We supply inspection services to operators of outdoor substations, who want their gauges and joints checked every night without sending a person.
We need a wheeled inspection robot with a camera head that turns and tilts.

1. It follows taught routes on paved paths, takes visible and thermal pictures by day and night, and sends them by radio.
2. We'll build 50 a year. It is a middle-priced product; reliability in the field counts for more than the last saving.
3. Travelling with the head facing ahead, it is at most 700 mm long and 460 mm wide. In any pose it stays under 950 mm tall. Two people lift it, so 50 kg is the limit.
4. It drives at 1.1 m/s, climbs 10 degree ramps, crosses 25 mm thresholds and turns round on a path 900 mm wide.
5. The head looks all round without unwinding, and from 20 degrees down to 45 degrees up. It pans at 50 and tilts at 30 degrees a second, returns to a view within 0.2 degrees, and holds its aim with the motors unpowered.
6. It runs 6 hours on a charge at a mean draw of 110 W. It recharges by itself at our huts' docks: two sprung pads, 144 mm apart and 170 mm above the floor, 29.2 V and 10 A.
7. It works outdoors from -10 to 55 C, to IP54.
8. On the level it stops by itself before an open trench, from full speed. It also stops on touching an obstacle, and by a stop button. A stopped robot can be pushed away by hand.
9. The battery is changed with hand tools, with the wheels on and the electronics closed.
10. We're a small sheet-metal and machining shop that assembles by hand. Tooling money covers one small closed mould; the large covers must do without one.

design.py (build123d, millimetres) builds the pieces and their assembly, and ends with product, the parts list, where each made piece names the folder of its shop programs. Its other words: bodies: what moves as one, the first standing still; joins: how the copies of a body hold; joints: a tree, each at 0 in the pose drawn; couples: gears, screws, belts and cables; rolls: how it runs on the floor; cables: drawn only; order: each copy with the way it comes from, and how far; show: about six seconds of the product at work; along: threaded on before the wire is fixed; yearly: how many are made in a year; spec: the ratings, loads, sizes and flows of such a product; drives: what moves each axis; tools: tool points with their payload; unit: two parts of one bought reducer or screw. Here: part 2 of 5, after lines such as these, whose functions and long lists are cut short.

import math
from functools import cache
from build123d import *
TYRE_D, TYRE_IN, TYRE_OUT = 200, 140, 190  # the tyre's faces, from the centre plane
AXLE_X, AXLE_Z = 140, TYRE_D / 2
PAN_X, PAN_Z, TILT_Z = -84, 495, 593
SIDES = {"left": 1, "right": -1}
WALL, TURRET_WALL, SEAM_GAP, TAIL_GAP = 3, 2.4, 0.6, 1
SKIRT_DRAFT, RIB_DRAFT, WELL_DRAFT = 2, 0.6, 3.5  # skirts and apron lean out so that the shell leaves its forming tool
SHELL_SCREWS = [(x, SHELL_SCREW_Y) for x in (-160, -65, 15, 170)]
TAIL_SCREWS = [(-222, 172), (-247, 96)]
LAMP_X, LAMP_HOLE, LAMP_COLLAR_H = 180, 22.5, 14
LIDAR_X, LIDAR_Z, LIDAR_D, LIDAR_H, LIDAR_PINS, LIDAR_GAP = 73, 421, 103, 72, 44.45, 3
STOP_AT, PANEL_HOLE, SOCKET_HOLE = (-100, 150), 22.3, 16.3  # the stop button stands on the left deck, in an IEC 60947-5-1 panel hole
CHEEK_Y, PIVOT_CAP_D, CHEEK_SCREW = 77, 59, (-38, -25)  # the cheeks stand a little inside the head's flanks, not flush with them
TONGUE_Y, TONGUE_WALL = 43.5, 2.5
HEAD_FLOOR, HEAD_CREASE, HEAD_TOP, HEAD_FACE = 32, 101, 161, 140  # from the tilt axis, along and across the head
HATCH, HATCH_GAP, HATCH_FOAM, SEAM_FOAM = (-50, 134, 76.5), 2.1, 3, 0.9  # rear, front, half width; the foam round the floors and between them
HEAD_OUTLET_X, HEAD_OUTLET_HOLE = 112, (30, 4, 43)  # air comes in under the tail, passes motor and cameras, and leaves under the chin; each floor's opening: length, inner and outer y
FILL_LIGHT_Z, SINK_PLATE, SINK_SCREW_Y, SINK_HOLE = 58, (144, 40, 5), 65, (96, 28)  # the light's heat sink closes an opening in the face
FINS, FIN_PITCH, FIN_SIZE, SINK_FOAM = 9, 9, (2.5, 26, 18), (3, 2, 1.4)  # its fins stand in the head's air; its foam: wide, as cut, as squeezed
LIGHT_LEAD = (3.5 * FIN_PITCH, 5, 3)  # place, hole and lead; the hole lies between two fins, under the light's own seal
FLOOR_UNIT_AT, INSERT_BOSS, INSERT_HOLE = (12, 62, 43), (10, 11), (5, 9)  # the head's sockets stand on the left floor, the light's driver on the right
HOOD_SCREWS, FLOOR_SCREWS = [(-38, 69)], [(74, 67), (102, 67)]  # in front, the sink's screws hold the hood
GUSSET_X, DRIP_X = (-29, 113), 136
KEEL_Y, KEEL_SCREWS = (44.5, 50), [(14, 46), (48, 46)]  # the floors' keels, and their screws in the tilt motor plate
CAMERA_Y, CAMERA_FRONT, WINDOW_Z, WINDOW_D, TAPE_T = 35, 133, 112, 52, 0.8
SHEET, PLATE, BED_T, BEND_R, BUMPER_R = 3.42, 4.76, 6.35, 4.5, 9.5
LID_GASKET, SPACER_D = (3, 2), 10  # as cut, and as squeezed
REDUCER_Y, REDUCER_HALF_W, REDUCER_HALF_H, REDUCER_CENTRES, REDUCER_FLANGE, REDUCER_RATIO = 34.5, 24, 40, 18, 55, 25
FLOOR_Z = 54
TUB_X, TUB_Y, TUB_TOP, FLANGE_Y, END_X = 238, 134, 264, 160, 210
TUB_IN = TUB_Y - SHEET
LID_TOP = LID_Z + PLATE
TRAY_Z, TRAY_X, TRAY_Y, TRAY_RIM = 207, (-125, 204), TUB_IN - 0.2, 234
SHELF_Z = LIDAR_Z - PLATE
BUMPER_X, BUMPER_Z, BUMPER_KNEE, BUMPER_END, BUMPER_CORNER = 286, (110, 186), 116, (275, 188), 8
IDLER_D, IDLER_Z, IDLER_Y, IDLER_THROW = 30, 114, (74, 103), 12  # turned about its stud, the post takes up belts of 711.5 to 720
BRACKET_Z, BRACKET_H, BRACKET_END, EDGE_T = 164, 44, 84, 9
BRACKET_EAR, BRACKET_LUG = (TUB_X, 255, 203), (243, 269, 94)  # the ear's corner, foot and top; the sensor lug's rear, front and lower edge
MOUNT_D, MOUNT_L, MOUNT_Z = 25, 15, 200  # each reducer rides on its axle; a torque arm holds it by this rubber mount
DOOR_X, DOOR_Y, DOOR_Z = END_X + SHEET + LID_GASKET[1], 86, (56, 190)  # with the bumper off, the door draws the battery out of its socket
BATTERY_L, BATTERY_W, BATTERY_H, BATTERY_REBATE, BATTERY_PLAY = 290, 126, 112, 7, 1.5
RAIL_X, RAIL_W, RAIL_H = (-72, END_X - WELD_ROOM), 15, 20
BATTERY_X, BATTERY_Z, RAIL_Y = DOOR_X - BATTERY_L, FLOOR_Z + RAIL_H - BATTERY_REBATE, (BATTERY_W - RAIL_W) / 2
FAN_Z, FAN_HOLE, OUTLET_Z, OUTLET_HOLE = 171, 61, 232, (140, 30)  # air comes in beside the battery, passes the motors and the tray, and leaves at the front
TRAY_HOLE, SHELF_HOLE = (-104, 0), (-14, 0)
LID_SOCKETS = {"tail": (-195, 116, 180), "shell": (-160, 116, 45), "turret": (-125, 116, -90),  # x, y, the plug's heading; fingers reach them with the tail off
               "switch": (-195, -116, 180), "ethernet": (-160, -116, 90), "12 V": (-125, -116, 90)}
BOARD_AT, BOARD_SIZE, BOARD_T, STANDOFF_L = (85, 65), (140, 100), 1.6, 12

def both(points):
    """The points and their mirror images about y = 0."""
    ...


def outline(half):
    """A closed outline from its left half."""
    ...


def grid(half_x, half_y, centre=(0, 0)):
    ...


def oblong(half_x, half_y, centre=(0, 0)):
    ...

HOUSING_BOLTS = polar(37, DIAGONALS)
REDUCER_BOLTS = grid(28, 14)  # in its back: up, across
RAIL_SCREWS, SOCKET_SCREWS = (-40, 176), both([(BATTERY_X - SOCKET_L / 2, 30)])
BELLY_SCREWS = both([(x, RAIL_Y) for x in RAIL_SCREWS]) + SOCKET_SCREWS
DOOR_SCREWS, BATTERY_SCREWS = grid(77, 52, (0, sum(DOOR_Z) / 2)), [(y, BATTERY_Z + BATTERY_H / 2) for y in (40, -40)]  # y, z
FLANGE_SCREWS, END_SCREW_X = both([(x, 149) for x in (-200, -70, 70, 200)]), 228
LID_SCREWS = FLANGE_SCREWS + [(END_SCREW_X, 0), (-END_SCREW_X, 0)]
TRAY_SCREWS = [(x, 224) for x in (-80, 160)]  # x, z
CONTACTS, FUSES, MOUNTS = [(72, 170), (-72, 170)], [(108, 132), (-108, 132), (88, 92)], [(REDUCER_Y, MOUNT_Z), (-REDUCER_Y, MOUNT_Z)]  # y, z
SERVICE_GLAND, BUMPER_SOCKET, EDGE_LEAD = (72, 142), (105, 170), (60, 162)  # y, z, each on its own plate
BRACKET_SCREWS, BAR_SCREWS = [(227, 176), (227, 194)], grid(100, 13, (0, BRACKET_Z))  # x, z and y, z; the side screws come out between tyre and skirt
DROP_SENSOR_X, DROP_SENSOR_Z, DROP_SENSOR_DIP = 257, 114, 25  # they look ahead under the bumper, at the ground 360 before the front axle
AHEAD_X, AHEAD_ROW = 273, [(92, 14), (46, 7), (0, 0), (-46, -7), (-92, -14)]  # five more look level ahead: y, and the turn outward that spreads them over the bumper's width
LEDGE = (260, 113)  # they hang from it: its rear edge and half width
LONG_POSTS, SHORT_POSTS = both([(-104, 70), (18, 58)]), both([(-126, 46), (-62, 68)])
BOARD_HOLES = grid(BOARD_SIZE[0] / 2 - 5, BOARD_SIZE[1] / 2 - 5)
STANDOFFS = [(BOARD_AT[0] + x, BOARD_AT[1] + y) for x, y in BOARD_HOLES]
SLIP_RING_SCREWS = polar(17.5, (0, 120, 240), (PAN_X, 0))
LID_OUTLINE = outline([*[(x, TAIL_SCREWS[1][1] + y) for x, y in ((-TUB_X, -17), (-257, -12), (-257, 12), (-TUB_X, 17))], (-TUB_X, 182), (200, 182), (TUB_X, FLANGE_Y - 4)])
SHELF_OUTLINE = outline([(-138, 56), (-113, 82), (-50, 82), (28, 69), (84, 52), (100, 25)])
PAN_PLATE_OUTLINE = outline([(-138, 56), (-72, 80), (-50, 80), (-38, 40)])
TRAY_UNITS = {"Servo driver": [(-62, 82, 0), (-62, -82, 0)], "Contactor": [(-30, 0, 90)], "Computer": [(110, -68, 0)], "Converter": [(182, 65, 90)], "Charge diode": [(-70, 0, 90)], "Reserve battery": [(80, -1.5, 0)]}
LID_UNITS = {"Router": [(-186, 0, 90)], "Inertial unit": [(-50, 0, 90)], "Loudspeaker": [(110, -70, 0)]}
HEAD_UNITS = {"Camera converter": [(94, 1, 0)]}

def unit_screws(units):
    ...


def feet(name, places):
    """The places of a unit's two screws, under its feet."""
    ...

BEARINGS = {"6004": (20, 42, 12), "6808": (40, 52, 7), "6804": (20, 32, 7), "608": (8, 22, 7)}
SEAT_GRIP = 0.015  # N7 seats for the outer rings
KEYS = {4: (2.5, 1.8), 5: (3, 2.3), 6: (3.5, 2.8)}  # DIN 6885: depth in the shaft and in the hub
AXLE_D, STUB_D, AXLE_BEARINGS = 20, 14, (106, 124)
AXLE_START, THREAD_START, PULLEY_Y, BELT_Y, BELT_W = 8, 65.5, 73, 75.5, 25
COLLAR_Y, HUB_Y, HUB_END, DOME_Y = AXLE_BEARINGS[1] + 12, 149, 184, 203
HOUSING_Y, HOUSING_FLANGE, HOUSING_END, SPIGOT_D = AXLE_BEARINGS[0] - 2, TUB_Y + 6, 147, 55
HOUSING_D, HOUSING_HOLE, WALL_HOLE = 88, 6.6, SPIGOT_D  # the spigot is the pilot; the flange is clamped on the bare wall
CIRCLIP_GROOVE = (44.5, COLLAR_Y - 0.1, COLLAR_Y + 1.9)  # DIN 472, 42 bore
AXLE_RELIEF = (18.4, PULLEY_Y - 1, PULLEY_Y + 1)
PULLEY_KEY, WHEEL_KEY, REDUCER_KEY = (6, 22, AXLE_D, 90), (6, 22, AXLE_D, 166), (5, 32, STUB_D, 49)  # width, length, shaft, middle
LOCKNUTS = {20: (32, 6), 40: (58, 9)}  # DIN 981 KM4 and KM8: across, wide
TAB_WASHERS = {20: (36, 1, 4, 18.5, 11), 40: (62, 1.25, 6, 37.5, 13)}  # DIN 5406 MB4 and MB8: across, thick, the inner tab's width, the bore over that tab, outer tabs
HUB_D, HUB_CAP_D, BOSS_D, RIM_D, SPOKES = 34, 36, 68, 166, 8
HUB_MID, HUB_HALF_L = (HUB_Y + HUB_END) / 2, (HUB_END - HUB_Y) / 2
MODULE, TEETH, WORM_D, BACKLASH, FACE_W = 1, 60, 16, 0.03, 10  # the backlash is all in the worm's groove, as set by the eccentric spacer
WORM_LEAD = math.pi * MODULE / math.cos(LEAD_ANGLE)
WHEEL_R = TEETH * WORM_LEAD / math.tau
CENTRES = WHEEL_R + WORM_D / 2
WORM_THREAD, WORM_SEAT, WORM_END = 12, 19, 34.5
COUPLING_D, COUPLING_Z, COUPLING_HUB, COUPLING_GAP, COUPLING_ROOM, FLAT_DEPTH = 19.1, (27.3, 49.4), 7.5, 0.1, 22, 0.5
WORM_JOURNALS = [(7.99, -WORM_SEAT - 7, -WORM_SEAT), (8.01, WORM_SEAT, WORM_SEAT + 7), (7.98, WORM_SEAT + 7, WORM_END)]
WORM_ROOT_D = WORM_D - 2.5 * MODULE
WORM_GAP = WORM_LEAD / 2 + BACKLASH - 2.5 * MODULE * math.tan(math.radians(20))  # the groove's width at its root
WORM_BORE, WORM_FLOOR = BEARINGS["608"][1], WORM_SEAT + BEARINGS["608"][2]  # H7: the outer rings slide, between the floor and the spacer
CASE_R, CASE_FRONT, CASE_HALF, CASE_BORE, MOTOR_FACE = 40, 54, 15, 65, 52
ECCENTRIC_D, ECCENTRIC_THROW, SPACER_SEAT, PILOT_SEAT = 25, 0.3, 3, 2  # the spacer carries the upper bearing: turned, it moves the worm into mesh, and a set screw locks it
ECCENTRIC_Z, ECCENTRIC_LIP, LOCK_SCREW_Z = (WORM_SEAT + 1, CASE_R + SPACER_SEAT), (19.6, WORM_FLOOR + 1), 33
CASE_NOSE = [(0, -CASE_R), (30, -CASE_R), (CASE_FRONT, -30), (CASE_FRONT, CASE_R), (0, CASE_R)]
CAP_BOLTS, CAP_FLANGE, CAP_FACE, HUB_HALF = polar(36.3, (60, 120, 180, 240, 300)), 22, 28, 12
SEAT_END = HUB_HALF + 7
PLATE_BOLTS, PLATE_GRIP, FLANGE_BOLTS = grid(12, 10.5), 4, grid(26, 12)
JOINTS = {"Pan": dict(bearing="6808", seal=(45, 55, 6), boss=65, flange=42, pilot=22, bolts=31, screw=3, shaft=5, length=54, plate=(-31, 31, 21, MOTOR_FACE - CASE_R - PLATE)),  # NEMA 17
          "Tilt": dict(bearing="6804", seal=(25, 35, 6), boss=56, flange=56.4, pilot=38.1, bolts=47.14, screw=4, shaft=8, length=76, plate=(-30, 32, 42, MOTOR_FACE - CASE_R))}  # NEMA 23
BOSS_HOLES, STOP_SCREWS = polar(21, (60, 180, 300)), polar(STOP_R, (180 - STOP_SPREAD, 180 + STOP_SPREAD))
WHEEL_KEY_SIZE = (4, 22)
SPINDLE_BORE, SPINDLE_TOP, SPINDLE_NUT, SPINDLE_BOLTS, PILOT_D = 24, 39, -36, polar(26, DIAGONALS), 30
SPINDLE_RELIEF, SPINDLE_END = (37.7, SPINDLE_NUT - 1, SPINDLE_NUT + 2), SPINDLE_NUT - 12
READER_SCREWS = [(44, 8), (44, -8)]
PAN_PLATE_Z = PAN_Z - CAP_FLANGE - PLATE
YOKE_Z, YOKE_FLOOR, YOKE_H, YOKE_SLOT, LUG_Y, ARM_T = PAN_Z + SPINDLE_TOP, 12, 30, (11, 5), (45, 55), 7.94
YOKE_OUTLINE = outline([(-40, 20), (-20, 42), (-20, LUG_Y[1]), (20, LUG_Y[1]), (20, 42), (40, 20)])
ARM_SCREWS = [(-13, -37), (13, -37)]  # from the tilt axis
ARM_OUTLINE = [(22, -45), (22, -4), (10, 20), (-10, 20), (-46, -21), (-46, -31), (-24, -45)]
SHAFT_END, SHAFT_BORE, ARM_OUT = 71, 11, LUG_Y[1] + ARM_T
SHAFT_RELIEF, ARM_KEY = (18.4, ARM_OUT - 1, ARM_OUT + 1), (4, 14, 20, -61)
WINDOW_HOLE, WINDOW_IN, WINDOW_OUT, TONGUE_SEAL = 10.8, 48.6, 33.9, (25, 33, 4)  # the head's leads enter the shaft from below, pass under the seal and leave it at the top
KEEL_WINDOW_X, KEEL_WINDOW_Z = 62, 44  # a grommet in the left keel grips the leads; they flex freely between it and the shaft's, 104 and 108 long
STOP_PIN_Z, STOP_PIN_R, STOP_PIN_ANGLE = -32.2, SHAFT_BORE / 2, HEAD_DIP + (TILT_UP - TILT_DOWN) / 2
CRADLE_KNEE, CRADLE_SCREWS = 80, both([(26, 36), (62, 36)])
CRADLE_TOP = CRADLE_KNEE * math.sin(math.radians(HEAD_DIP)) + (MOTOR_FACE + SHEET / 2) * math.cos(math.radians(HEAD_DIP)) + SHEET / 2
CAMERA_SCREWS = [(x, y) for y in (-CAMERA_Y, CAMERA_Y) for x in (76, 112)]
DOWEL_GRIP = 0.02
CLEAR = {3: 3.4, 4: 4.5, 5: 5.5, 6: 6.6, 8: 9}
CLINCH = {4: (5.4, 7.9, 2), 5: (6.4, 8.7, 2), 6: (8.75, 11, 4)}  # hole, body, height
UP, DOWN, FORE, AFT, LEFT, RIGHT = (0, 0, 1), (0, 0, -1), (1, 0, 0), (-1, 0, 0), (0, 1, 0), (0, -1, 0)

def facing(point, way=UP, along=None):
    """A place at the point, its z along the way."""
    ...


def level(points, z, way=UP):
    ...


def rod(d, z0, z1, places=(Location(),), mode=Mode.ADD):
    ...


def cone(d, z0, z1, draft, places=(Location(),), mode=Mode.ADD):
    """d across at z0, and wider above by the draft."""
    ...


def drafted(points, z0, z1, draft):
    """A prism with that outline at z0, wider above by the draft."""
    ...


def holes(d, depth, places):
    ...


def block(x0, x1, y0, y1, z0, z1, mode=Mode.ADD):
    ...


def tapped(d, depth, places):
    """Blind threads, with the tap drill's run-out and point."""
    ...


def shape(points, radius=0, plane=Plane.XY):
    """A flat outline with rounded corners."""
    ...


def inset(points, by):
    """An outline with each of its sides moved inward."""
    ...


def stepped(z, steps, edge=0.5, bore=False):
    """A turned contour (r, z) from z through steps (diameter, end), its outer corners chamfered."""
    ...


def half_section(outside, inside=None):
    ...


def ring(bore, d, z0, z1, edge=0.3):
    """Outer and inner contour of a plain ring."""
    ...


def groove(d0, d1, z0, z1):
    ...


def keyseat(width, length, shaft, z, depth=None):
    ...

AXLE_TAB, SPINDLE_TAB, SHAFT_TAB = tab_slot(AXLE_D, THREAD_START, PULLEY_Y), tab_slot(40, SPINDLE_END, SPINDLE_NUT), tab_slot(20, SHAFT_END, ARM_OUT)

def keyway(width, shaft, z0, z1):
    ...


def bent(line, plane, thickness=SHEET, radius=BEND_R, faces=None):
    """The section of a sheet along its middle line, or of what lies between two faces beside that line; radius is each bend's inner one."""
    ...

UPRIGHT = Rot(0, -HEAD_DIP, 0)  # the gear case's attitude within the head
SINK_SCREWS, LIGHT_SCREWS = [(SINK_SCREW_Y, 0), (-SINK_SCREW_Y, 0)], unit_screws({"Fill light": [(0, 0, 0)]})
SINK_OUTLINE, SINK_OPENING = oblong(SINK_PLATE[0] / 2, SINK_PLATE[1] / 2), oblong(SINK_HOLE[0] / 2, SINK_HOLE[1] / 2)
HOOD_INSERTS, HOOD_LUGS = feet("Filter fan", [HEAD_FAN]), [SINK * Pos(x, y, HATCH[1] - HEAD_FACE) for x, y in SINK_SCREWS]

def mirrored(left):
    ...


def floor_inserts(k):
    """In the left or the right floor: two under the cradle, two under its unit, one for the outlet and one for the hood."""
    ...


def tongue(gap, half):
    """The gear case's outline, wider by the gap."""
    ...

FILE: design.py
@cache
def head_floor():  # the left half
    top, (inner, outer) = HEAD_FLOOR + WALL, KEEL_Y
    screws = [UPRIGHT * facing((x, 0, z), LEFT) for x, z in KEEL_SCREWS]
    keel = [(HATCH[0] + 6, top), (HATCH[0] + 6, top + 12), *[(p.position.X - 4, p.position.Z + 8) for p in screws], (FLOOR_SCREWS[0][0], top + 30), (HATCH[1] - 10, top + 10), (HATCH[1] - 10, top)]
    with BuildPart() as part:
        add(tongue(1 + TONGUE_WALL, TONGUE_Y))
        block(-100, 200, -100, 100, top, 200, Mode.SUBTRACT)
        block(HATCH[0] + HATCH_GAP, HATCH[1] - HATCH_GAP, 0, HATCH[2] - HATCH_GAP, HEAD_FLOOR, top)
        add(tongue(1, TONGUE_Y - TONGUE_WALL), mode=Mode.SUBTRACT)
        split(bisect_by=Plane.XZ.offset(-SEAM_GAP / 2), keep=Keep.BOTTOM)
        rod(TONGUE_SEAL[1] + 6, TONGUE_Y - TONGUE_SEAL[2], TONGUE_Y, [facing((0, 0, 0), LEFT)])
        rod(TONGUE_SEAL[1], 0, TONGUE_Y, [facing((0, 0, 0), LEFT)], Mode.SUBTRACT)
        rod(12, top, CRADLE_TOP - SHEET, level(FLOOR_SCREWS, 0))
        (x0, y), (x1, _) = FLOOR_SCREWS
        block(x0, x1, y - 1.5, y + 1.5, top, CRADLE_TOP - SHEET - 2)
        for x, foot in ((x0, y - 40), (x1, inner + 1)):
            extrude(shape([(foot, top), (y, top), (y, top + 34)], plane=Plane.YZ.offset(x)), 1.5, both=True)
        extrude(shape(keel, plane=Plane.XZ.offset(-inner)), outer - inner, dir=LEFT)
        rod(INSERT_BOSS[0], x1 - HATCH[1], 0, HOOD_LUGS[:1])  # the lug behind the hood's face, on a web
        block(x1, HATCH[1] - 2 * HATCH_GAP, SINK_SCREW_Y - 1.5, SINK_SCREW_Y + 1.5, top, FILL_LIGHT_Z)
        for x in GUSSET_X:
            extrude(shape([(outer, top), (HATCH[2] - 3, top), (HATCH[2] - 3, top + 5), (outer, top + 13)], plane=Plane.YZ.offset(x)), 1.5, both=True)
        rod(10, JOINTS["Tilt"]["plate"][2], outer, screws)
        rod(CLEAR[4], 0, outer, screws, Mode.SUBTRACT)
        holes(5, 10, level(FLOOR_SCREWS, CRADLE_TOP - SHEET) + HOOD_LUGS[:1])
        rod(INSERT_BOSS[0], -INSERT_BOSS[1], 0, floor_inserts(0)[2:-1])
        holes(*INSERT_HOLE, floor_inserts(0)[2:-1])
        length, y0, y1 = HEAD_OUTLET_HOLE
        block(HEAD_OUTLET_X - length / 2, HEAD_OUTLET_X + length / 2, y0, y1, HEAD_FLOOR, top, Mode.SUBTRACT)
        holes(CLEAR[4], WALL, level(HOOD_SCREWS, top))
    return part.part


KEEL_WINDOW = facing((KEEL_WINDOW_X, KEEL_Y[1], KEEL_WINDOW_Z), LEFT, UP)


@cache
def make_left_head_floor():
    with BuildPart() as part:
        add(head_floor())
        holes(WINDOW_HOLE, KEEL_Y[1] - KEEL_Y[0], [KEEL_WINDOW])
    return part.part


@cache
def make_right_head_floor():
    return mirrored(head_floor())


@cache
def make_hatch_gasket():
    edge = outline([(x, HATCH[2]) for x in HATCH[:2]])
    with BuildPart() as part:
        extrude(shape(inset(edge, HATCH_GAP - HATCH_FOAM), HATCH_FOAM, plane=Plane.XY.offset(HEAD_FLOOR)), WALL)
        extrude(shape(inset(edge, HATCH_GAP), plane=Plane.XY.offset(HEAD_FLOOR)), WALL, mode=Mode.SUBTRACT)
    return part.part


@cache
def make_seam_gasket():
    with BuildPart() as part:
        extrude(make_left_head_floor().faces().sort_by(Axis.Y)[0], SEAM_FOAM, dir=RIGHT)
    return part.part


# The wheel is built about the middle of its hub. It is moulded over the hub, and parts at the spokes' inner edges and the rim's lip.
RIM_IN, RIM_LIP, RIM_OUT, SPOKE_IN, SPOKE_OUT, DOME_TOP = (y - HUB_MID for y in (TYRE_IN + 2, TYRE_OUT - 4, TYRE_OUT - 2, HUB_Y + 2, TYRE_OUT - 5, DOME_Y - 1))
RIM_SEAT = [(RIM_D / 2 - 0.5, RIM_IN), (RIM_D / 2, RIM_LIP), (RIM_D / 2 + 2, RIM_LIP), (RIM_D / 2 + 2, RIM_OUT)]
WHEEL_WALL, CAP_BORE, CAP_RING = 3.5, 32.7, (29.5, 2, -4.5)  # the O-ring that holds the hub cap: bore, cord, middle
PRY_NOTCH = (46, 6, 1.5)  # a screwdriver goes under the cap at either end


def dome(wall=0):
    r, top = BOSS_D / 2 - wall, DOME_TOP - wall
    with BuildSketch(Plane.XZ) as section:
        with BuildLine():
            Polyline((r - 9 + wall, top), (0, top), (0, SPOKE_IN), (r, SPOKE_IN), (r - 0.5, HUB_HALF_L))
            Spline((r - 0.5, HUB_HALF_L), (r - 9 + wall, top), tangents=[(-0.02, 1), (-1, 1)])
        make_face()
    return revolve(section.sketch, Axis.Z, mode=Mode.PRIVATE)


@cache
def make_wheel():
    turns = [Rot(0, 0, k * 360 / SPOKES) for k in range(SPOKES)]
    with BuildPart() as hollow:
        add(dome(WHEEL_WALL))
        add([turn * drafted(oblong(9, 0.8, (25, 0)), SPOKE_IN, DOME_TOP, RIB_DRAFT) for turn in turns], mode=Mode.SUBTRACT)
    with BuildPart() as spoke:  # a ladder of two rails and a rung
        add([drafted(bar, SPOKE_IN, SPOKE_OUT, -RIB_DRAFT) for bar in (oblong(25, 1.7, (56, 6.5)), oblong(25, 1.7, (56, -6.5)), oblong(1.7, 6.5, (56, 0)))])
    with BuildPart() as part:
        revolve(half_section(RIM_SEAT, [(RIM_D / 2 - 3.7, RIM_IN), (RIM_D / 2 - 4, SPOKE_IN), (RIM_D / 2 - 3.5, RIM_OUT)]), Axis.Z)
        add([dome(), *[turn * spoke.part for turn in turns]])
        add(hollow.part, mode=Mode.SUBTRACT)
        cone(HUB_D + 6, -HUB_HALF_L, DOME_TOP - 1, RIB_DRAFT)
        rod(HUB_D, -HUB_HALF_L, HUB_HALF_L, mode=Mode.SUBTRACT)
        cone(CAP_BORE, HUB_HALF_L, DOME_TOP, RIB_DRAFT, mode=Mode.SUBTRACT)
        add(drafted(oblong(PRY_NOTCH[0] / 2, PRY_NOTCH[1] / 2), DOME_TOP - PRY_NOTCH[2], DOME_TOP, WELL_DRAFT), mode=Mode.SUBTRACT)
    return part.part


@cache
def make_hub_cap():
    plug, (bore, cord, z) = CAP_BORE / 2, CAP_RING
    with BuildPart() as part:
        revolve(half_section([(plug - 0.6, -8), (plug, -7.4), (plug, -1), (HUB_CAP_D / 2, -1), (HUB_CAP_D / 2, 0.4), (HUB_CAP_D / 2 - 1, 1)], [(plug - 3.2, -8), (plug - 3.2, -1), (0, -1), (0, 1)]), Axis.Z)
        groove(bore, HUB_CAP_D, z - 0.7 * cord, z + 0.7 * cord)
    return part.part

# ================================================================ sheet metal
HALF = SHEET / 2
TUB_LINE = [(s * y, z) for s, way in ((-1, 1), (1, -1)) for y, z in [(FLANGE_Y, TUB_TOP - HALF), (TUB_Y - HALF, TUB_TOP - HALF), (TUB_Y - HALF, FLOOR_Z - HALF)][::way]]
END_LINE = [(END_X + HALF, FLOOR_Z), (END_X + HALF, TUB_TOP - HALF), (TUB_X, TUB_TOP - HALF)]
TRAY_LINE = [(HALF - TRAY_Y, TRAY_RIM), (HALF - TRAY_Y, TRAY_Z - HALF), (TRAY_Y - HALF, TRAY_Z - HALF), (TRAY_Y - HALF, TRAY_RIM)]
BUMPER_LINE = [(x + BED_T / 2, y) for x, y in outline([BUMPER_END, (BUMPER_X, BUMPER_KNEE)])[::-1]]
CRADLE_LINE = [tuple((UPRIGHT * Pos(x, 0, MOTOR_FACE + HALF)).position)[::2] for x in (18, CRADLE_KNEE)] + [(CAMERA_FRONT - 5, CRADLE_TOP - HALF)]
CRADLE_HALF, CRADLE_WING, CRADLE_NOSE, FORK_HALF, FORK_END = 44, (67, 110, 75), 60, 30, 67.5
BRACKET_LINE = [(END_X + SHEET, TUB_IN - BED_T / 2), (BUMPER_X - BED_T / 2, TUB_IN - BED_T / 2), (BUMPER_X - BED_T / 2, BRACKET_END)]
DOOR_OUTLINE = oblong(DOOR_Y, (DOOR_Z[1] - DOOR_Z[0]) / 2, (0, sum(DOOR_Z) / 2))
DOORWAY = oblong(BATTERY_W / 2 + BATTERY_PLAY, BATTERY_H / 2 + BATTERY_PLAY, (0, BATTERY_Z + BATTERY_H / 2))
TORQUE_ARM_OUTLINE = outline([(-REDUCER_HALF_H + 2, REDUCER_HALF_W), (REDUCER_HALF_H, REDUCER_HALF_W), (MOUNT_Z - AXLE_Z + 14, 13)])
TORQUE_ARM_TAP = [(MOUNT_Z - AXLE_Z, 0)]
IDLER_STUD = (-IDLER_THROW, IDLER_Z)
WALL_BOLTS = [(end * AXLE_X + x, AXLE_Z + z) for end in (-1, 1) for x, z in HOUSING_BOLTS]
LID_HOLES = {7: both(SHELL_SCREWS + TAIL_SCREWS), CLEAR[6]: LONG_POSTS, SOCKET_HOLE: [(x, y) for x, y, _ in LID_SOCKETS.values()]}
SHELF_HOLES = {CLEAR[6]: LONG_POSTS + SHORT_POSTS + [(LIDAR_X, 0)], 14: [(PAN_X, 0)], 26: [SHELF_HOLE]}
LIDAR_DOWELS = [(LIDAR_X, LIDAR_PINS), (LIDAR_X, -LIDAR_PINS)]
PAN_PLATE_HOLES = {CLEAR[6]: SHORT_POSTS, JOINTS["Pan"]["boss"] + 0.2: [(PAN_X, 0)]}
PAN_PLATE_BOLTS, PAN_PLATE_TAPS = ([(PAN_X + y, -x) for x, y in points] for points in (CAP_BOLTS, READER_SCREWS))
GASKET_OUTSIDE, GASKET_INSIDE = outline([(-TUB_X, FLANGE_Y), (TUB_X, FLANGE_Y)]), outline([(-END_X - 8, TUB_Y + 4), (END_X + 8, TUB_Y + 4)])


def in_walls(points):
    """Places on the tub's two outer faces."""
    return [facing((x, s * TUB_Y, z), (0, s, 0), FORE) for s in SIDES.values() for x, z in points]


def upright(points, x, way=FORE):
    """Places (y, z) on a face across the robot."""
    return [facing((x, y, z), way, LEFT) for y, z in points]


FANS, OUTLET = in_walls([(0, FAN_Z)]), upright([(0, OUTLET_Z)], END_X + SHEET)
DROP_SENSORS = [facing((DROP_SENSOR_X, s * TUB_IN, DROP_SENSOR_Z), (0, s, 0), Vector(0, 0, s).rotate(Axis.Y, DROP_SENSOR_DIP)) for s in SIDES.values()]
AHEAD_SENSORS = [facing((AHEAD_X, y, BUMPER_Z[0]), DOWN, Vector(LEFT).rotate(Axis.Z, turn)) for y, turn in AHEAD_ROW]
TUB_HOLES = {WALL_HOLE: in_walls([(-AXLE_X, AXLE_Z), (AXLE_X, AXLE_Z)]), 8.4: in_walls([IDLER_STUD]), 10: level(LID_SCREWS[-2:], FLOOR_Z),  # 10: for a driver to the lid's end screws
             CLEAR[5]: in_walls(TRAY_SCREWS) + level(FLANGE_SCREWS, TUB_TOP), CLEAR[6]: in_walls(BRACKET_SCREWS) + level(BELLY_SCREWS, FLOOR_Z)}


@cache
def make_tub():
    with BuildPart() as part:
        extrude(bent(TUB_LINE, Plane.YZ), TUB_X, both=True)
        for d, places in TUB_HOLES.items():
            holes(d, SHEET, places)
        holes(CLINCH[6][0], SHEET, in_walls(WALL_BOLTS))
        holes(CLINCH[4][0], SHEET, feet("Filter fan", FANS))
        extrude(shape(oblong(FAN_HOLE / 2, FAN_HOLE / 2, (0, FAN_Z)), 2, Plane.XZ), TUB_Y, both=True, mode=Mode.SUBTRACT)
    return part.part


END_HOLES = {"front": {SOCKET_HOLE: [BUMPER_SOCKET]}, "rear": {12: CONTACTS + [SERVICE_GLAND], PANEL_HOLE: FUSES, CLEAR[6]: MOUNTS}}
END_OPENINGS = {"front": [DOORWAY, oblong(OUTLET_HOLE[0] / 2, OUTLET_HOLE[1] / 2, (0, OUTLET_Z))], "rear": []}
FRONT_CLINCH = {5: upright(DOOR_SCREWS, END_X + SHEET), 4: feet("Air outlet", OUTLET)}


@cache
def make_end_plate(end):
    with BuildPart() as part:
        extrude(bent(END_LINE, Plane.XZ), TUB_IN, both=True)
        fillet(part.edges().filter_by(Axis.X).group_by(Axis.Z)[0], BEND_R)
        holes(CLEAR[5], SHEET, level([(END_SCREW_X, 0)], TUB_TOP))
        for d, points in END_HOLES[end].items():
            holes(d, SHEET, upright(points, END_X + SHEET))
        for opening in END_OPENINGS[end]:
            extrude(shape(opening, 2, Plane.YZ.offset(END_X)), SHEET, mode=Mode.SUBTRACT)
        if end == "front":
            for d, places in FRONT_CLINCH.items():
                holes(CLINCH[d][0], SHEET, places)
    return part.part


def make_front_plate():
    return make_end_plate("front")


def make_rear_plate():
    return make_end_plate("rear")


def flat_plate(points, thickness, radius, *patterns):
    """A flat blank on z = 0, with patterns of holes {diameter: centres}."""
    with BuildPart() as part:
        extrude(shape(points, radius), thickness)
        for d, centres in (item for pattern in patterns for item in pattern.items()):
            holes(d, thickness, level(centres, thickness))
    return part.part


@cache
def make_lid():
    return flat_plate(LID_OUTLINE, PLATE, 5, LID_HOLES, {CLINCH[5][0]: LID_SCREWS, 4: unit_screws(LID_UNITS)})


def foam_frame(outside, inside, screws, radius):
    with BuildPart() as part:
        extrude(shape(outside, 5), LID_GASKET[0])
        extrude(shape(inside, radius), LID_GASKET[0], mode=Mode.SUBTRACT)
        rod(SPACER_D, 0, LID_GASKET[0], level(screws, 0), Mode.SUBTRACT)
    return part.part


@cache
def make_lid_gasket():
    return foam_frame(GASKET_OUTSIDE, GASKET_INSIDE, LID_SCREWS, 5)


@cache
def make_door_gasket():
    return foam_frame(DOOR_OUTLINE, DOORWAY, DOOR_SCREWS, 2)


@cache
def make_battery_door():
    return flat_plate(DOOR_OUTLINE, PLATE, 5, {CLEAR[5]: DOOR_SCREWS, CLEAR[6]: BATTERY_SCREWS})


RAIL_TAPS = level([(x, 0) for x in RAIL_SCREWS], 0, DOWN)


@cache
def make_battery_rail():
    with BuildPart() as part:
        block(*RAIL_X, -RAIL_W / 2, RAIL_W / 2, 0, RAIL_H)
        tapped(6, 14, RAIL_TAPS)
    return part.part


@cache
def make_torque_arm():
    return flat_plate(TORQUE_ARM_OUTLINE, BED_T, 5, {CLEAR[6]: REDUCER_BOLTS, 6: TORQUE_ARM_TAP})


@cache
def make_shelf():
    return flat_plate(SHELF_OUTLINE, PLATE, 8, SHELF_HOLES, {4 - DOWEL_GRIP: LIDAR_DOWELS, 3: SLIP_RING_SCREWS})


@cache
def make_pan_plate():
    return flat_plate(PAN_PLATE_OUTLINE, PLATE, 8, PAN_PLATE_HOLES, {CLEAR[3]: PAN_PLATE_BOLTS, 3: PAN_PLATE_TAPS})


@cache
def make_yoke_arm():
    with BuildPart() as part:
        add(flat_plate(ARM_OUTLINE, ARM_T, 5, {20: [(0, 0)], CLEAR[5]: ARM_SCREWS, 4: [CHEEK_SCREW]}))
        block(-10 - KEYS[4][1], 0, -2, 2, 0, ARM_T, Mode.SUBTRACT)
    return part.part


@cache
def make_tray():
    with BuildPart() as part:
        extrude(bent(TRAY_LINE, Plane.YZ.offset(TRAY_X[0])), TRAY_X[1] - TRAY_X[0], dir=FORE)
        holes(CLINCH[5][0], 2 * SHEET, in_walls(TRAY_SCREWS) + [p * Pos(0, 0, -SHEET) for p in in_walls(TRAY_SCREWS)])
        holes(CLINCH[4][0], SHEET, level(unit_screws(TRAY_UNITS), TRAY_Z))
        holes(4.2, SHEET, level(STANDOFFS, TRAY_Z))
        holes(30, SHEET, level([TRAY_HOLE], TRAY_Z))
    return part.part


def bumper_strip(*faces):
    """The bar, or what lies on it between two faces."""
    with BuildPart() as part:
        extrude(bent(BUMPER_LINE, Plane.XY.offset(BUMPER_Z[0]), BED_T, BUMPER_R, faces), BUMPER_Z[1] - BUMPER_Z[0], dir=UP)
        fillet(part.edges().filter_by(Plane.XY).filter_by(lambda edge: abs(edge.center().Y) > BUMPER_END[1] - 1), BUMPER_CORNER)
    return part.part


@cache
def make_bumper_bar():
    with BuildPart() as part:
        add(bumper_strip())
        holes(8, BED_T, upright([EDGE_LEAD], BUMPER_X + BED_T))
        holes(6, BED_T, upright(BAR_SCREWS, BUMPER_X + BED_T))
    return part.part


@cache
def make_sensor_ledge():
    """It is welded to the bar's back, along the lower edge."""
    rear, half = LEDGE
    return flat_plate([(rear, -half), (BUMPER_X, -half), (BUMPER_X, half), (rear, half)], BED_T, 3, {4: [tuple(p.position)[:2] for p in feet("Drop sensor", AHEAD_SENSORS)]})


BRACKET_HOLES = upright([(y, z) for y, z in BAR_SCREWS if y > 0], BUMPER_X)
BRACKET_TAPS = {6: [facing((x, TUB_IN, z), LEFT) for x, z in BRACKET_SCREWS], 4: feet("Drop sensor", DROP_SENSORS[:1])}


def bracket_tabs():
    """The ear for the side screws and the lug for the drop sensor, as side views (x, z)."""
    (corner, foot, top), (rear, front, low) = BRACKET_EAR, BRACKET_LUG
    start, above, below = BRACKET_LINE[0][0], BRACKET_Z + BRACKET_H / 2, BRACKET_Z - BRACKET_H / 2
    return [[(start, above), (foot, above), (corner, top), (start, top)], [(rear, below), (rear, low), (front - 10, low), (front, low + 20), (front, below)]]


@cache
def make_bumper_bracket():
    """It butts on the tub's corner and leads a blow edgewise into the side wall. This is the left one."""
    with BuildPart() as part:
        extrude(bent(BRACKET_LINE, Plane.XY.offset(BRACKET_Z), BED_T, BUMPER_R), BRACKET_H / 2, both=True)
        for tab in bracket_tabs():
            extrude(shape(tab, plane=Plane.XZ.offset(-TUB_IN)), BED_T, dir=RIGHT)
        holes(CLEAR[6], BED_T, BRACKET_HOLES)
        for d, places in BRACKET_TAPS.items():
            holes(d, BED_T, places)
    return part.part


@cache
def make_right_bumper_bracket():
    return mirrored(make_bumper_bracket())


@cache
def make_cradle():
    with BuildPart() as part:
        extrude(bent(CRADLE_LINE, Plane.XZ), CRADLE_WING[2], both=True)
        for s in SIDES.values():
            extrude(shape([(-50, s * CRADLE_HALF), (CRADLE_WING[0], s * CRADLE_HALF), (CRADLE_WING[0], s * 90), (-50, s * 90)]), 100, mode=Mode.SUBTRACT)
            extrude(shape([(CRADLE_WING[1], s * CRADLE_NOSE), (200, s * CRADLE_NOSE), (200, s * 90), (CRADLE_WING[1], s * 90)]), 100, mode=Mode.SUBTRACT)
        with Locations(UPRIGHT * Pos(FORK_END - 40, 0, MOTOR_FACE)):  # forked round the motor
            Box(80, 2 * FORK_HALF, 20, mode=Mode.SUBTRACT)
        holes(CLEAR[4], SHEET, [UPRIGHT * p for p in level(CRADLE_SCREWS, MOTOR_FACE + SHEET)] + level(both(FLOOR_SCREWS) + CAMERA_SCREWS, CRADLE_TOP))
        holes(CLINCH[4][0], SHEET, level(unit_screws(HEAD_UNITS), CRADLE_TOP))
    return part.part


# ================================================================ turned pieces: outer and inner contour
AXLE_STEPS = [(AXLE_D, COLLAR_Y), (25, HUB_Y), (AXLE_D - 0.03, HUB_END - 1)]

POSTS = {"Long post": (16, SHELF_Z - LID_TOP, 6, 14), "Short post": (16, PAN_PLATE_Z - LIDAR_Z, 6, 14),  # diameter, length, thread, its depth
         "Idler post": (32, TUB_IN - IDLER_Y[1], 8, 14)}
CONTACT_REACH = 78  # the contacts stand behind all else that is rigid, and meet the dock's sprung pads first


def cap_contours(joint):
    (bore, seat, _), (track, seal, _) = BEARINGS[JOINTS[joint]["bearing"]], JOINTS[joint]["seal"]
    return (stepped(HUB_HALF - 1, [(CASE_BORE - 0.04, CASE_HALF), (2 * CASE_R, CAP_FLANGE), (JOINTS[joint]["boss"], CAP_FACE)]),
            stepped(HUB_HALF - 1, [(seat - SEAT_GRIP, SEAT_END + 0.05), (seat - 3, CAP_FLANGE), (seal, CAP_FACE)], bore=True))


CONTOURS = {
    "Rear axle": (stepped(AXLE_START, [(STUB_D - 0.02, THREAD_START)] + AXLE_STEPS), None),
    "Front axle": (stepped(THREAD_START, AXLE_STEPS), None),
    "Bearing housing": (stepped(HOUSING_Y, [(SPIGOT_D - 0.2, TUB_Y), (HOUSING_D, HOUSING_FLANGE), (52, HOUSING_END)]), stepped(HOUSING_Y, [(37, AXLE_BEARINGS[0]), (42 - SEAT_GRIP, HOUSING_END)], bore=True)),
    "Bearing spacer": ring(AXLE_D + 0.1, 26, AXLE_BEARINGS[0] + 12, AXLE_BEARINGS[1]),
    "Wheel hub": ring(AXLE_D, HUB_D, -HUB_HALF_L, HUB_HALF_L, 0.4),
    "Charging contact": (stepped(-16, [(8, CONTACT_REACH), (24, CONTACT_REACH + 8)]), None),
    "Contact insulator": (stepped(0.3, [(11.8, SHEET), (30, CONTACT_REACH)]), stepped(0.3, [(8.2, CONTACT_REACH)], 0.3, True)),
    "Lamp collar": ring(22.4, 37, 0, LAMP_COLLAR_H, 0.6),
    "Pivot cap": (stepped(SHAFT_END - 9, [(12, CHEEK_Y), (PIVOT_CAP_D, CHEEK_Y + 3)]), None),
    "Pan bearing cap": cap_contours("Pan"), "Tilt bearing cap": cap_contours("Tilt"),
    "Worm": (stepped(-WORM_SEAT - 7, [WORM_JOURNALS[0][::2], (11.5, -WORM_THREAD), (WORM_D + 2 * MODULE, WORM_THREAD), (11.5, WORM_SEAT), *[seat[::2] for seat in WORM_JOURNALS[1:]]], 0.4), None),
    "Worm spacer": ring(18, ECCENTRIC_D - 0.03, *ECCENTRIC_Z),  # faced at assembly until the motor plate preloads both bearings by 0.02
    "Pan spindle": (stepped(SPINDLE_END, [(40, SEAT_END), (45, SPINDLE_TOP - 8), (62, SPINDLE_TOP), (PILOT_D - 0.03, SPINDLE_TOP + 3)]), stepped(SPINDLE_END, [(SPINDLE_BORE, SPINDLE_TOP + 3)], bore=True)),
    "Tilt shaft": (stepped(-SHAFT_END, [(19.97, 0.4 - LUG_Y[1]), (25, -SEAT_END), (20, SEAT_END + 1), (19.97, SHAFT_END)]), stepped(-SHAFT_END, [(SHAFT_BORE, SHAFT_END)], bore=True)),
    "Pan sleeve": ring(40.05, 45, SPINDLE_NUT, -SEAT_END, 0.5),
    "Tilt sleeve": ring(20.05, 25, SEAT_END, LUG_Y[1], 0.5),
    **{name: (stepped(0, [(d, length)]), None) for name, (d, length, _, _) in POSTS.items()}}
CAP_THREAD, CAP_RELIEF, CONTACT_RELIEF = 11, (10.4, SHAFT_END, SHAFT_END + 3), (6.2, 1, 4)


@cache
def turned(name):
    with BuildPart() as part:
        revolve(half_section(*CONTOURS[name]), Axis.Z)
    return part.part


@cache
def make_axle(name):
    with BuildPart() as part:
        add(turned(name))
        groove(AXLE_RELIEF[0], 30, *AXLE_RELIEF[1:])
        for key in [PULLEY_KEY, WHEEL_KEY, AXLE_TAB] + [REDUCER_KEY] * (name == "Rear axle"):
            keyseat(*key)
        tapped(8, 20, level([(0, 0)], HUB_END - 1))
    return part.part


@cache
def make_bearing_housing():
    with BuildPart() as part:
        add(turned("Bearing housing"))
        groove(40, *CIRCLIP_GROOVE)
        holes(HOUSING_HOLE, HOUSING_FLANGE - TUB_Y, level(HOUSING_BOLTS, HOUSING_FLANGE))
    return part.part


@cache
def make_wheel_hub():
    """Its outside is knurled."""
    with BuildPart() as part:
        add(turned("Wheel hub"))
        keyway(WHEEL_KEY[0], AXLE_D, -HUB_HALF_L, HUB_HALF_L)
    return part.part


def post_ends(name):
    """The idler's post is an eccentric: its two threads lie IDLER_THROW apart."""
    off = IDLER_THROW / 2 * (name == "Idler post")
    return [facing((-off, 0, POSTS[name][1])), facing((off, 0, 0), DOWN)]


@cache
def make_post(name):
    with BuildPart() as part:
        add(turned(name))
        tapped(*POSTS[name][2:], post_ends(name))
    return part.part


@cache
def make_relieved(name, relief):
    """A turned piece with a relief at the end of its thread."""
    with BuildPart() as part:
        add(turned(name))
        groove(relief[0], relief[0] + 4, *relief[1:])
    return part.part


def make_charging_contact():
    return make_relieved("Charging contact", CONTACT_RELIEF)


def make_pivot_cap():
    return make_relieved("Pivot cap", CAP_RELIEF)


@cache
def make_bearing_cap(joint):
    with BuildPart() as part:
        add(turned(f"{joint} bearing cap"))
        holes(CLEAR[3], CAP_FLANGE - CASE_HALF, level(CAP_BOLTS, CAP_FLANGE))
        if joint == "Tilt":  # for the encoder on one side, the stops on the other
            tapped(3, 7, level(BOSS_HOLES, CAP_FACE))
            tapped(5, 10, level(STOP_SCREWS, CAP_FACE))
    return part.part


def tooth_outline(z):
    """The throated wheel's teeth at height z: what the worm's section at that height leaves as it rolls past."""
    slope = math.tan(math.radians(20))
    throat = lambda r: CENTRES - math.sqrt(r * r - z * z)

    def touched(r, side):  # the point of the wheel's flank that the worm touches at its radius r
        depth = WHEEL_R - throat(r)
        along = side * (WORM_LEAD / 4 + (r - WORM_D / 2) * slope) + WORM_LEAD * math.asin(z / r) / math.tau
        y = -depth / (side * slope * (depth + WORM_D / 2) / r - WORM_LEAD * z / (math.tau * r * r))
        return Vector(WHEEL_R - depth, y).rotate(Axis.Z, math.degrees((along - y) / WHEEL_R))

    def flank(radius, side):
        low, high = WORM_D / 2 - 1.5 * MODULE, WORM_D / 2 + 2.4 * MODULE
        for _ in range(30):
            r = (low + high) / 2
            low, high = (r, high) if touched(r, side).length > radius else (low, r)
        return touched(low, side) + Vector(0, 0, z)

    root, tip = throat(WORM_D / 2 + 1.25 * MODULE), min(throat(WORM_D / 2 - MODULE), WHEEL_R + 1.5 * MODULE)
    flanks, edges = [[flank(r, side) for r in (root, (root + tip) / 2, tip)[::-side]] for side in (-1, 1)], []
    for k in range(TEETH):
        up, down = ([p.rotate(Axis.Z, k * 360 / TEETH) for p in points] for points in flanks)
        edges += [Edge.make_three_point_arc(*up), Edge.make_line(up[2], down[0]), Edge.make_three_point_arc(*down), Edge.make_line(down[2], up[0].rotate(Axis.Z, 360 / TEETH))]
    return Wire(edges)


@cache
def make_worm_wheel(joint):
    bore = BEARINGS[JOINTS[joint]["bearing"]][0]
    hub = stepped(-HUB_HALF, [(bore + 7, 2 - HUB_HALF), (bore + 12, HUB_HALF - 2), (bore + 7, HUB_HALF)], 0.3)
    with BuildPart() as part:
        revolve(half_section(hub, stepped(-HUB_HALF, [(bore + 0.05, HUB_HALF)], bore=True)), Axis.Z)
        add(Solid.make_loft([tooth_outline(k * FACE_W / 4) for k in range(-2, 3)]) - Solid.make_cylinder(bore / 2 + 3, 40, Plane.XY.offset(-20)), clean=False)
        keyway(WHEEL_KEY_SIZE[0], bore, -HUB_HALF, HUB_HALF)
    return part.part


@cache
def make_worm_spacer():
    worm = [Pos(0, -ECCENTRIC_THROW, 0)]
    with BuildPart() as part:
        add(turned("Worm spacer"))
        rod(ECCENTRIC_LIP[0], *ECCENTRIC_Z, worm, Mode.SUBTRACT)
        rod(WORM_BORE, ECCENTRIC_Z[0], WORM_FLOOR, worm, Mode.SUBTRACT)
        rod(COUPLING_ROOM, ECCENTRIC_LIP[1], ECCENTRIC_Z[1], worm, Mode.SUBTRACT)
    return part.part


@cache
def make_worm():
    root, tip, start = WORM_ROOT_D / 2, WORM_D / 2 + 1.3 * MODULE, -4.5 * WORM_LEAD
    mouth = WORM_GAP / 2 + (tip - root) * math.tan(math.radians(20))
    section = shape([(root, start - WORM_GAP / 2), (tip, start - mouth), (tip, start + mouth), (root, start + WORM_GAP / 2)], plane=Plane.XZ)
    turn = Solid.sweep(section, Wire([Edge.make_helix(WORM_LEAD, WORM_LEAD, WORM_D / 2, (0, 0, start))]), is_frenet=True)
    with BuildPart() as part:
        add(turned("Worm"))
        for k in range(9):
            add(Pos(0, 0, k * WORM_LEAD) * turn, mode=Mode.SUBTRACT, clean=False)
        add(Solid.make_box(5, 10, 10, Plane((4 - FLAT_DEPTH, -5, COUPLING_Z[0]))), mode=Mode.SUBTRACT, clean=False)  # for the coupling's set screw
    return part.part


@cache
def make_pan_spindle():
    with BuildPart() as part:
        add(make_relieved("Pan spindle", SPINDLE_RELIEF))
        keyseat(*WHEEL_KEY_SIZE, 40, 0)
        keyseat(*SPINDLE_TAB)
        holes(4, 8, level(SPINDLE_BOLTS, SPINDLE_TOP))
    return part.part


STOP_PIN_PLACE = Rot(0, 0, STOP_PIN_ANGLE) * facing((STOP_PIN_R, 0, STOP_PIN_Z), FORE)
SHAFT_WINDOWS = [facing((0, 0, -WINDOW_IN), LEFT), facing((0, 0, -WINDOW_OUT), RIGHT)]


@cache
def make_tilt_shaft():
    with BuildPart() as part:
        add(make_relieved("Tilt shaft", SHAFT_RELIEF))
        keyseat(*WHEEL_KEY_SIZE, 20, 0)
        keyseat(*ARM_KEY)
        keyseat(*SHAFT_TAB)
        rod(WINDOW_HOLE, 0, 15, SHAFT_WINDOWS, Mode.SUBTRACT)
        holes(12, CAP_THREAD, [facing((0, 0, SHAFT_END)), facing((0, 0, -SHAFT_END), DOWN)])
        rod(6 - DOWEL_GRIP, -3, 10, [STOP_PIN_PLACE], Mode.SUBTRACT)
    return part.part


# ================================================================ milled pieces
WORM_AXIS = Location((CENTRES, 0, 0), (-90, 0, 0))
ECCENTRIC_AXIS, LOCK_SCREW = WORM_AXIS * Pos(0, ECCENTRIC_THROW, 0), facing((CASE_FRONT, LOCK_SCREW_Z, -ECCENTRIC_THROW), FORE)


def case_plan():
    with BuildSketch() as plan:
        Circle(CASE_R)
        add(shape(CASE_NOSE))
        fillet(plan.vertices().filter_by(lambda v: v.X > 1), 2)
    return plan.face()


@cache
def make_gear_case():
    with BuildPart() as part:
        extrude(case_plan(), CASE_HALF, both=True)
        rod(CASE_BORE, -CASE_HALF, CASE_HALF, mode=Mode.SUBTRACT)
        rod(WORM_BORE, -WORM_FLOOR, CASE_R, [WORM_AXIS], Mode.SUBTRACT)
        rod(16, -WORM_FLOOR - 1, 0, [WORM_AXIS], Mode.SUBTRACT)
        rod(ECCENTRIC_D, WORM_SEAT, CASE_R, [ECCENTRIC_AXIS], Mode.SUBTRACT)
        holes(4, 6, [LOCK_SCREW])
        tapped(3, 10, level(CAP_BOLTS, CASE_HALF) + level(CAP_BOLTS, -CASE_HALF, DOWN))
        tapped(3, 8, [WORM_AXIS * p for p in level(PLATE_BOLTS, CASE_R)])
    return part.part


def motor_bolts(joint):
    return grid(JOINTS[joint]["bolts"] / 2, JOINTS[joint]["bolts"] / 2)


def motor_plate_outline(joint):
    x0, x1, half, _ = JOINTS[joint]["plate"]
    return outline([(x0, half), (x1, half)])


PLATE_TAPS = {"Pan": FLANGE_BOLTS, "Tilt": motor_bolts("Tilt") + [(x - CENTRES, y) for x, y in CRADLE_SCREWS]}
KEEL_TAPS = [facing((x - CENTRES, s * JOINTS["Tilt"]["plate"][2], z - CASE_R), (0, s, 0)) for s in SIDES.values() for x, z in KEEL_SCREWS]
SUNK_M3 = 6.9  # ISO 10642


@cache
def make_motor_plate(joint):
    size, top = JOINTS[joint], JOINTS[joint]["plate"][3]
    with BuildPart() as part:
        extrude(shape(motor_plate_outline(joint), 3), top)
        rod(COUPLING_ROOM, 0, top, mode=Mode.SUBTRACT)
        rod(ECCENTRIC_D, 0, SPACER_SEAT, [Pos(0, ECCENTRIC_THROW, 0)], Mode.SUBTRACT)
        holes(CLEAR[3], top, level(PLATE_BOLTS, top))
        holes(6, top - PLATE_GRIP, level(PLATE_BOLTS, top))
        holes(size["screw"], top, level(PLATE_TAPS[joint], top))
        if joint == "Tilt":
            holes(size["pilot"], PILOT_SEAT, level([(0, 0)], top))
            tapped(4, 10, KEEL_TAPS)
    return part.part


@cache
def make_pan_motor_flange():
    """A NEMA 17 motor is screwed on from its face, so it goes onto this flange first."""
    with BuildPart() as part:
        add(flat_plate(motor_plate_outline("Pan"), PLATE, 3, {JOINTS["Pan"]["pilot"] + 0.2: [(0, 0)], CLEAR[3]: FLANGE_BOLTS + motor_bolts("Pan")}))
        cone(SUNK_M3, 0, 2, -45, level(motor_bolts("Pan"), 0), Mode.SUBTRACT)
    return part.part


YOKE_COUNTERBORE = 4.5
YOKE_TAPS = [((x, s * LUG_Y[1], TILT_Z + z - YOKE_Z), (0, s, 0)) for s in SIDES.values() for x, z in ARM_SCREWS]


def yoke_plan():
    with BuildSketch() as plan:
        add(shape(YOKE_OUTLINE))
        fillet(plan.vertices().filter_by(lambda v: abs(v.Y) < LUG_Y[0]), 10)
        fillet(plan.vertices().filter_by(lambda v: abs(v.Y) > LUG_Y[1] - 1), 4)
    return plan.face()


@cache
def make_yoke_base():
    with BuildPart() as part:
        extrude(yoke_plan(), YOKE_H, dir=UP)
        block(-50, 50, -LUG_Y[0], LUG_Y[0], YOKE_FLOOR, YOKE_H, Mode.SUBTRACT)
        block(-YOKE_SLOT[0] / 2, YOKE_SLOT[0] / 2, -60, 60, YOKE_SLOT[1], YOKE_H, Mode.SUBTRACT)  # cable way
        rod(PILOT_D, 0, YOKE_H, mode=Mode.SUBTRACT)
        holes(CLEAR[4], YOKE_FLOOR, level(SPINDLE_BOLTS, YOKE_FLOOR))
        holes(8, YOKE_COUNTERBORE, level(SPINDLE_BOLTS, YOKE_FLOOR))
        holes(5, LUG_Y[1] - LUG_Y[0], [facing(*tap) for tap in YOKE_TAPS])
    return part.part


@cache
def make_light_sink():
    """The fill light is screwed to its face, on thermal paste."""
    top = SINK_PLATE[2]
    with BuildPart() as part:
        extrude(shape(SINK_OUTLINE, 4), top)
        with GridLocations(FIN_PITCH, 0, FINS, 1):
            Box(*FIN_SIZE, align=(Align.CENTER, Align.CENTER, Align.MAX))
        holes(CLEAR[4], top, level(SINK_SCREWS, top))
        holes(4, top, level(LIGHT_SCREWS, top))
        holes(LIGHT_LEAD[1], top, level([(-LIGHT_LEAD[0], 0)], top))
    return part.part


@cache
def make_power_board():
    return flat_plate(oblong(BOARD_SIZE[0] / 2, BOARD_SIZE[1] / 2), BOARD_T, 0, {3.2: BOARD_HOLES})


# ================================================================ bought parts, to their catalogue sizes
HEADS = {"ISO4762": {3: (5.5, 3, 2.5), 4: (7, 4, 3), 5: (8.5, 5, 4), 6: (10, 6, 5), 8: (13, 8, 6)},  # across, high, key
         "ISO7380": {3: (5.7, 1.65, 2), 4: (7.6, 2.2, 2.5), 5: (9.5, 2.75, 3), 6: (10.5, 3.3, 4), 8: (14, 4.4, 5)},
         "ISO10642": {3: (6.72, 1.86, 2)}, "ISO4026": {4: (4, 0, 2), 8: (8, 0, 4)}}
HEADS["ISO7380"][6.35], LIDAR_SCREW = (11.1, 3.35, 3.97), ("ISO7380", 6.35, 11.1)  # 1/4-20 UNC
SCREWS = {"Housing screw": ("ISO7380", 6, 16), "Reducer screw": ("ISO7380", 6, 16), "Battery screw": ("ISO7380", 6, 16), "Post screw": ("ISO4762", 6, 16),
          "Belly screw": ("ISO7380", 6, 16), "Mount screw": ("ISO7380", 6, 10), "Door screw": ("ISO7380", 5, 16), "Collar screw": ("ISO4026", 4, 5), "Lock screw": ("ISO4026", 4, 3),
          "Bumper screw": ("ISO7380", 6, 12), "Wheel bolt": ("ISO4762", 8, 20), "Idler bolt": ("ISO4762", 8, 40), "Idler stud": ("ISO4026", 8, 25),
          "Lid screw": ("ISO7380", 5, 16), "Shell screw": ("ISO7380", 5, 12), "Tray screw": ("ISO7380", 5, 12), "Arm screw": ("ISO7380", 5, 16),
          "Drive motor screw": ("ISO4762", 4, 16), "Unit screw": ("ISO7380", 4, 10), "Keel screw": ("ISO7380", 4, 16), "Stop screw": ("ISO4762", 5, 8), "Set screw": ("ISO4026", 4, 5), "Turret screw": ("ISO7380", 4, 10),
          "Yoke screw": ("ISO4762", 4, 16), "Tilt motor screw": ("ISO4762", 4, 12), "Head screw": ("ISO7380", 4, 10), "Cheek screw": ("ISO4762", 4, 12),
          "Sink screw": ("ISO7380", 4, 20), "Cap screw": ("ISO4762", 3, 16), "Pan plate screw": ("ISO4762", 3, 20), "Motor plate screw": ("ISO4762", 3, 10), "Flange screw": ("ISO4762", 3, 10), "Pan motor screw": ("ISO10642", 3, 8),
          "Board screw": ("ISO4762", 3, 8), "Encoder screw": ("ISO4762", 3, 10), "Slip ring screw": ("ISO4762", 3, 8)}


@cache
def make_screw(standard, d, length):
    head, high, key = HEADS[standard][d]
    crown = {"ISO4762": [(d / 2, 0), (head / 2, 0), (head / 2, 0.9 * high), (0.45 * head, high)], "ISO10642": [(d / 2, -high), (head / 2, 0)], "ISO4026": [(d / 2, 0)],
             "ISO7380": [(d / 2, 0), (head / 2, 0), (head / 2, 0.15 * high), (0.4 * head, 0.7 * high), (0.65 * key, high)]}[standard]
    with BuildPart() as part:
        revolve(half_section([(0.4 * d, -length), (d / 2, 0.1 * d - length), *crown]), Axis.Z)
        with BuildSketch(Plane.XY.offset(crown[-1][1])):
            RegularPolygon(key / 2, 6, major_radius=False)
        extrude(amount=-0.55 * (high or d), mode=Mode.SUBTRACT)
    return part.part


@cache
def make_ring(bore, d, z0, z1, edge=0):
    """Washers, inserts, standoffs, dowels, panes and encoder rings."""
    with BuildPart() as part:
        outside, inside = ring(bore, d, z0, z1, edge)
        revolve(half_section(outside, inside if bore else None), Axis.Z)
    return part.part


@cache
def make_body_of(bore, *steps):
    """A round unit: its bore, where it starts, and its steps (diameter, end)."""
    with BuildPart() as part:
        revolve(half_section(stepped(steps[0], steps[1:], 0), stepped(steps[0], [(bore, steps[-1][1])], 0) if bore else None), Axis.Z)
    return part.part


@cache
def make_sealing_washer(d, outer):
    """A steel ring that takes the screw's load, round a rubber lip that stands proud of it; drawn as one rubber piece"""
    with BuildPart() as part:
        add([make_ring(d + 1, outer, 0, 1), make_ring(d, d + 3, -0.12, 1.12)])
    return part.part


def make_clinch_nut(d):
    hole, body, high = CLINCH[d]
    return make_body_of(d, -0.9, (hole, 0), (body, high))


@cache
def make_nut(d, flats, high):
    with BuildPart() as part:
        with BuildSketch():
            RegularPolygon(flats / 2, 6, major_radius=False)
            Circle(d / 2, mode=Mode.SUBTRACT)
        extrude(amount=high)
    return part.part


@cache
def make_nylon_insert_nut():
    with BuildPart() as part:
        add([make_nut(8, 13, 6.8), make_ring(8, 12.2, 6.8, 9.2)])
    return part.part


@cache
def make_locknut(d):
    outer, high = LOCKNUTS[d]
    with BuildPart() as part:
        revolve(half_section([(outer / 2 - 3, 0), (outer / 2, 1.7), (outer / 2, high)], [(d / 2, 0), (d / 2, high)]), Axis.Z)
        with PolarLocations(outer / 2, 4):
            Box(4, 5, 30, mode=Mode.SUBTRACT)
    return part.part


@cache
def make_tab_washer(d):
    """Its inner tab lies in the shaft's slot, and one outer tab is bent into a notch of the tightened nut."""
    (outer, t, width, over_tab, tabs), notch = TAB_WASHERS[d], LOCKNUTS[d][0] / 2 - 2
    root, tip = notch - 1, outer / 2
    rise = (tip - root) * math.tan(math.radians(25))
    free = [(root - 1, 0), (root, 0), (tip, rise), (tip, rise + t), (root, t), (root - 1, t)]
    locked = [(root - 1, 0), (notch, 0), (notch + t, t), (notch + t, t + 4), (notch, t + 4), (notch, t), (root - 1, t)]
    with BuildPart() as part:
        add(make_ring(d + 0.1, 2 * root, 0, t))
        block(over_tab - d / 2, d / 2 + 1, -width / 2, width / 2, 0, t)
        for k in range(tabs):
            extrude(shape(free if k else locked, plane=Plane.XZ.rotated((0, 0, k * 360 / tabs))), 2, both=True)
    return part.part
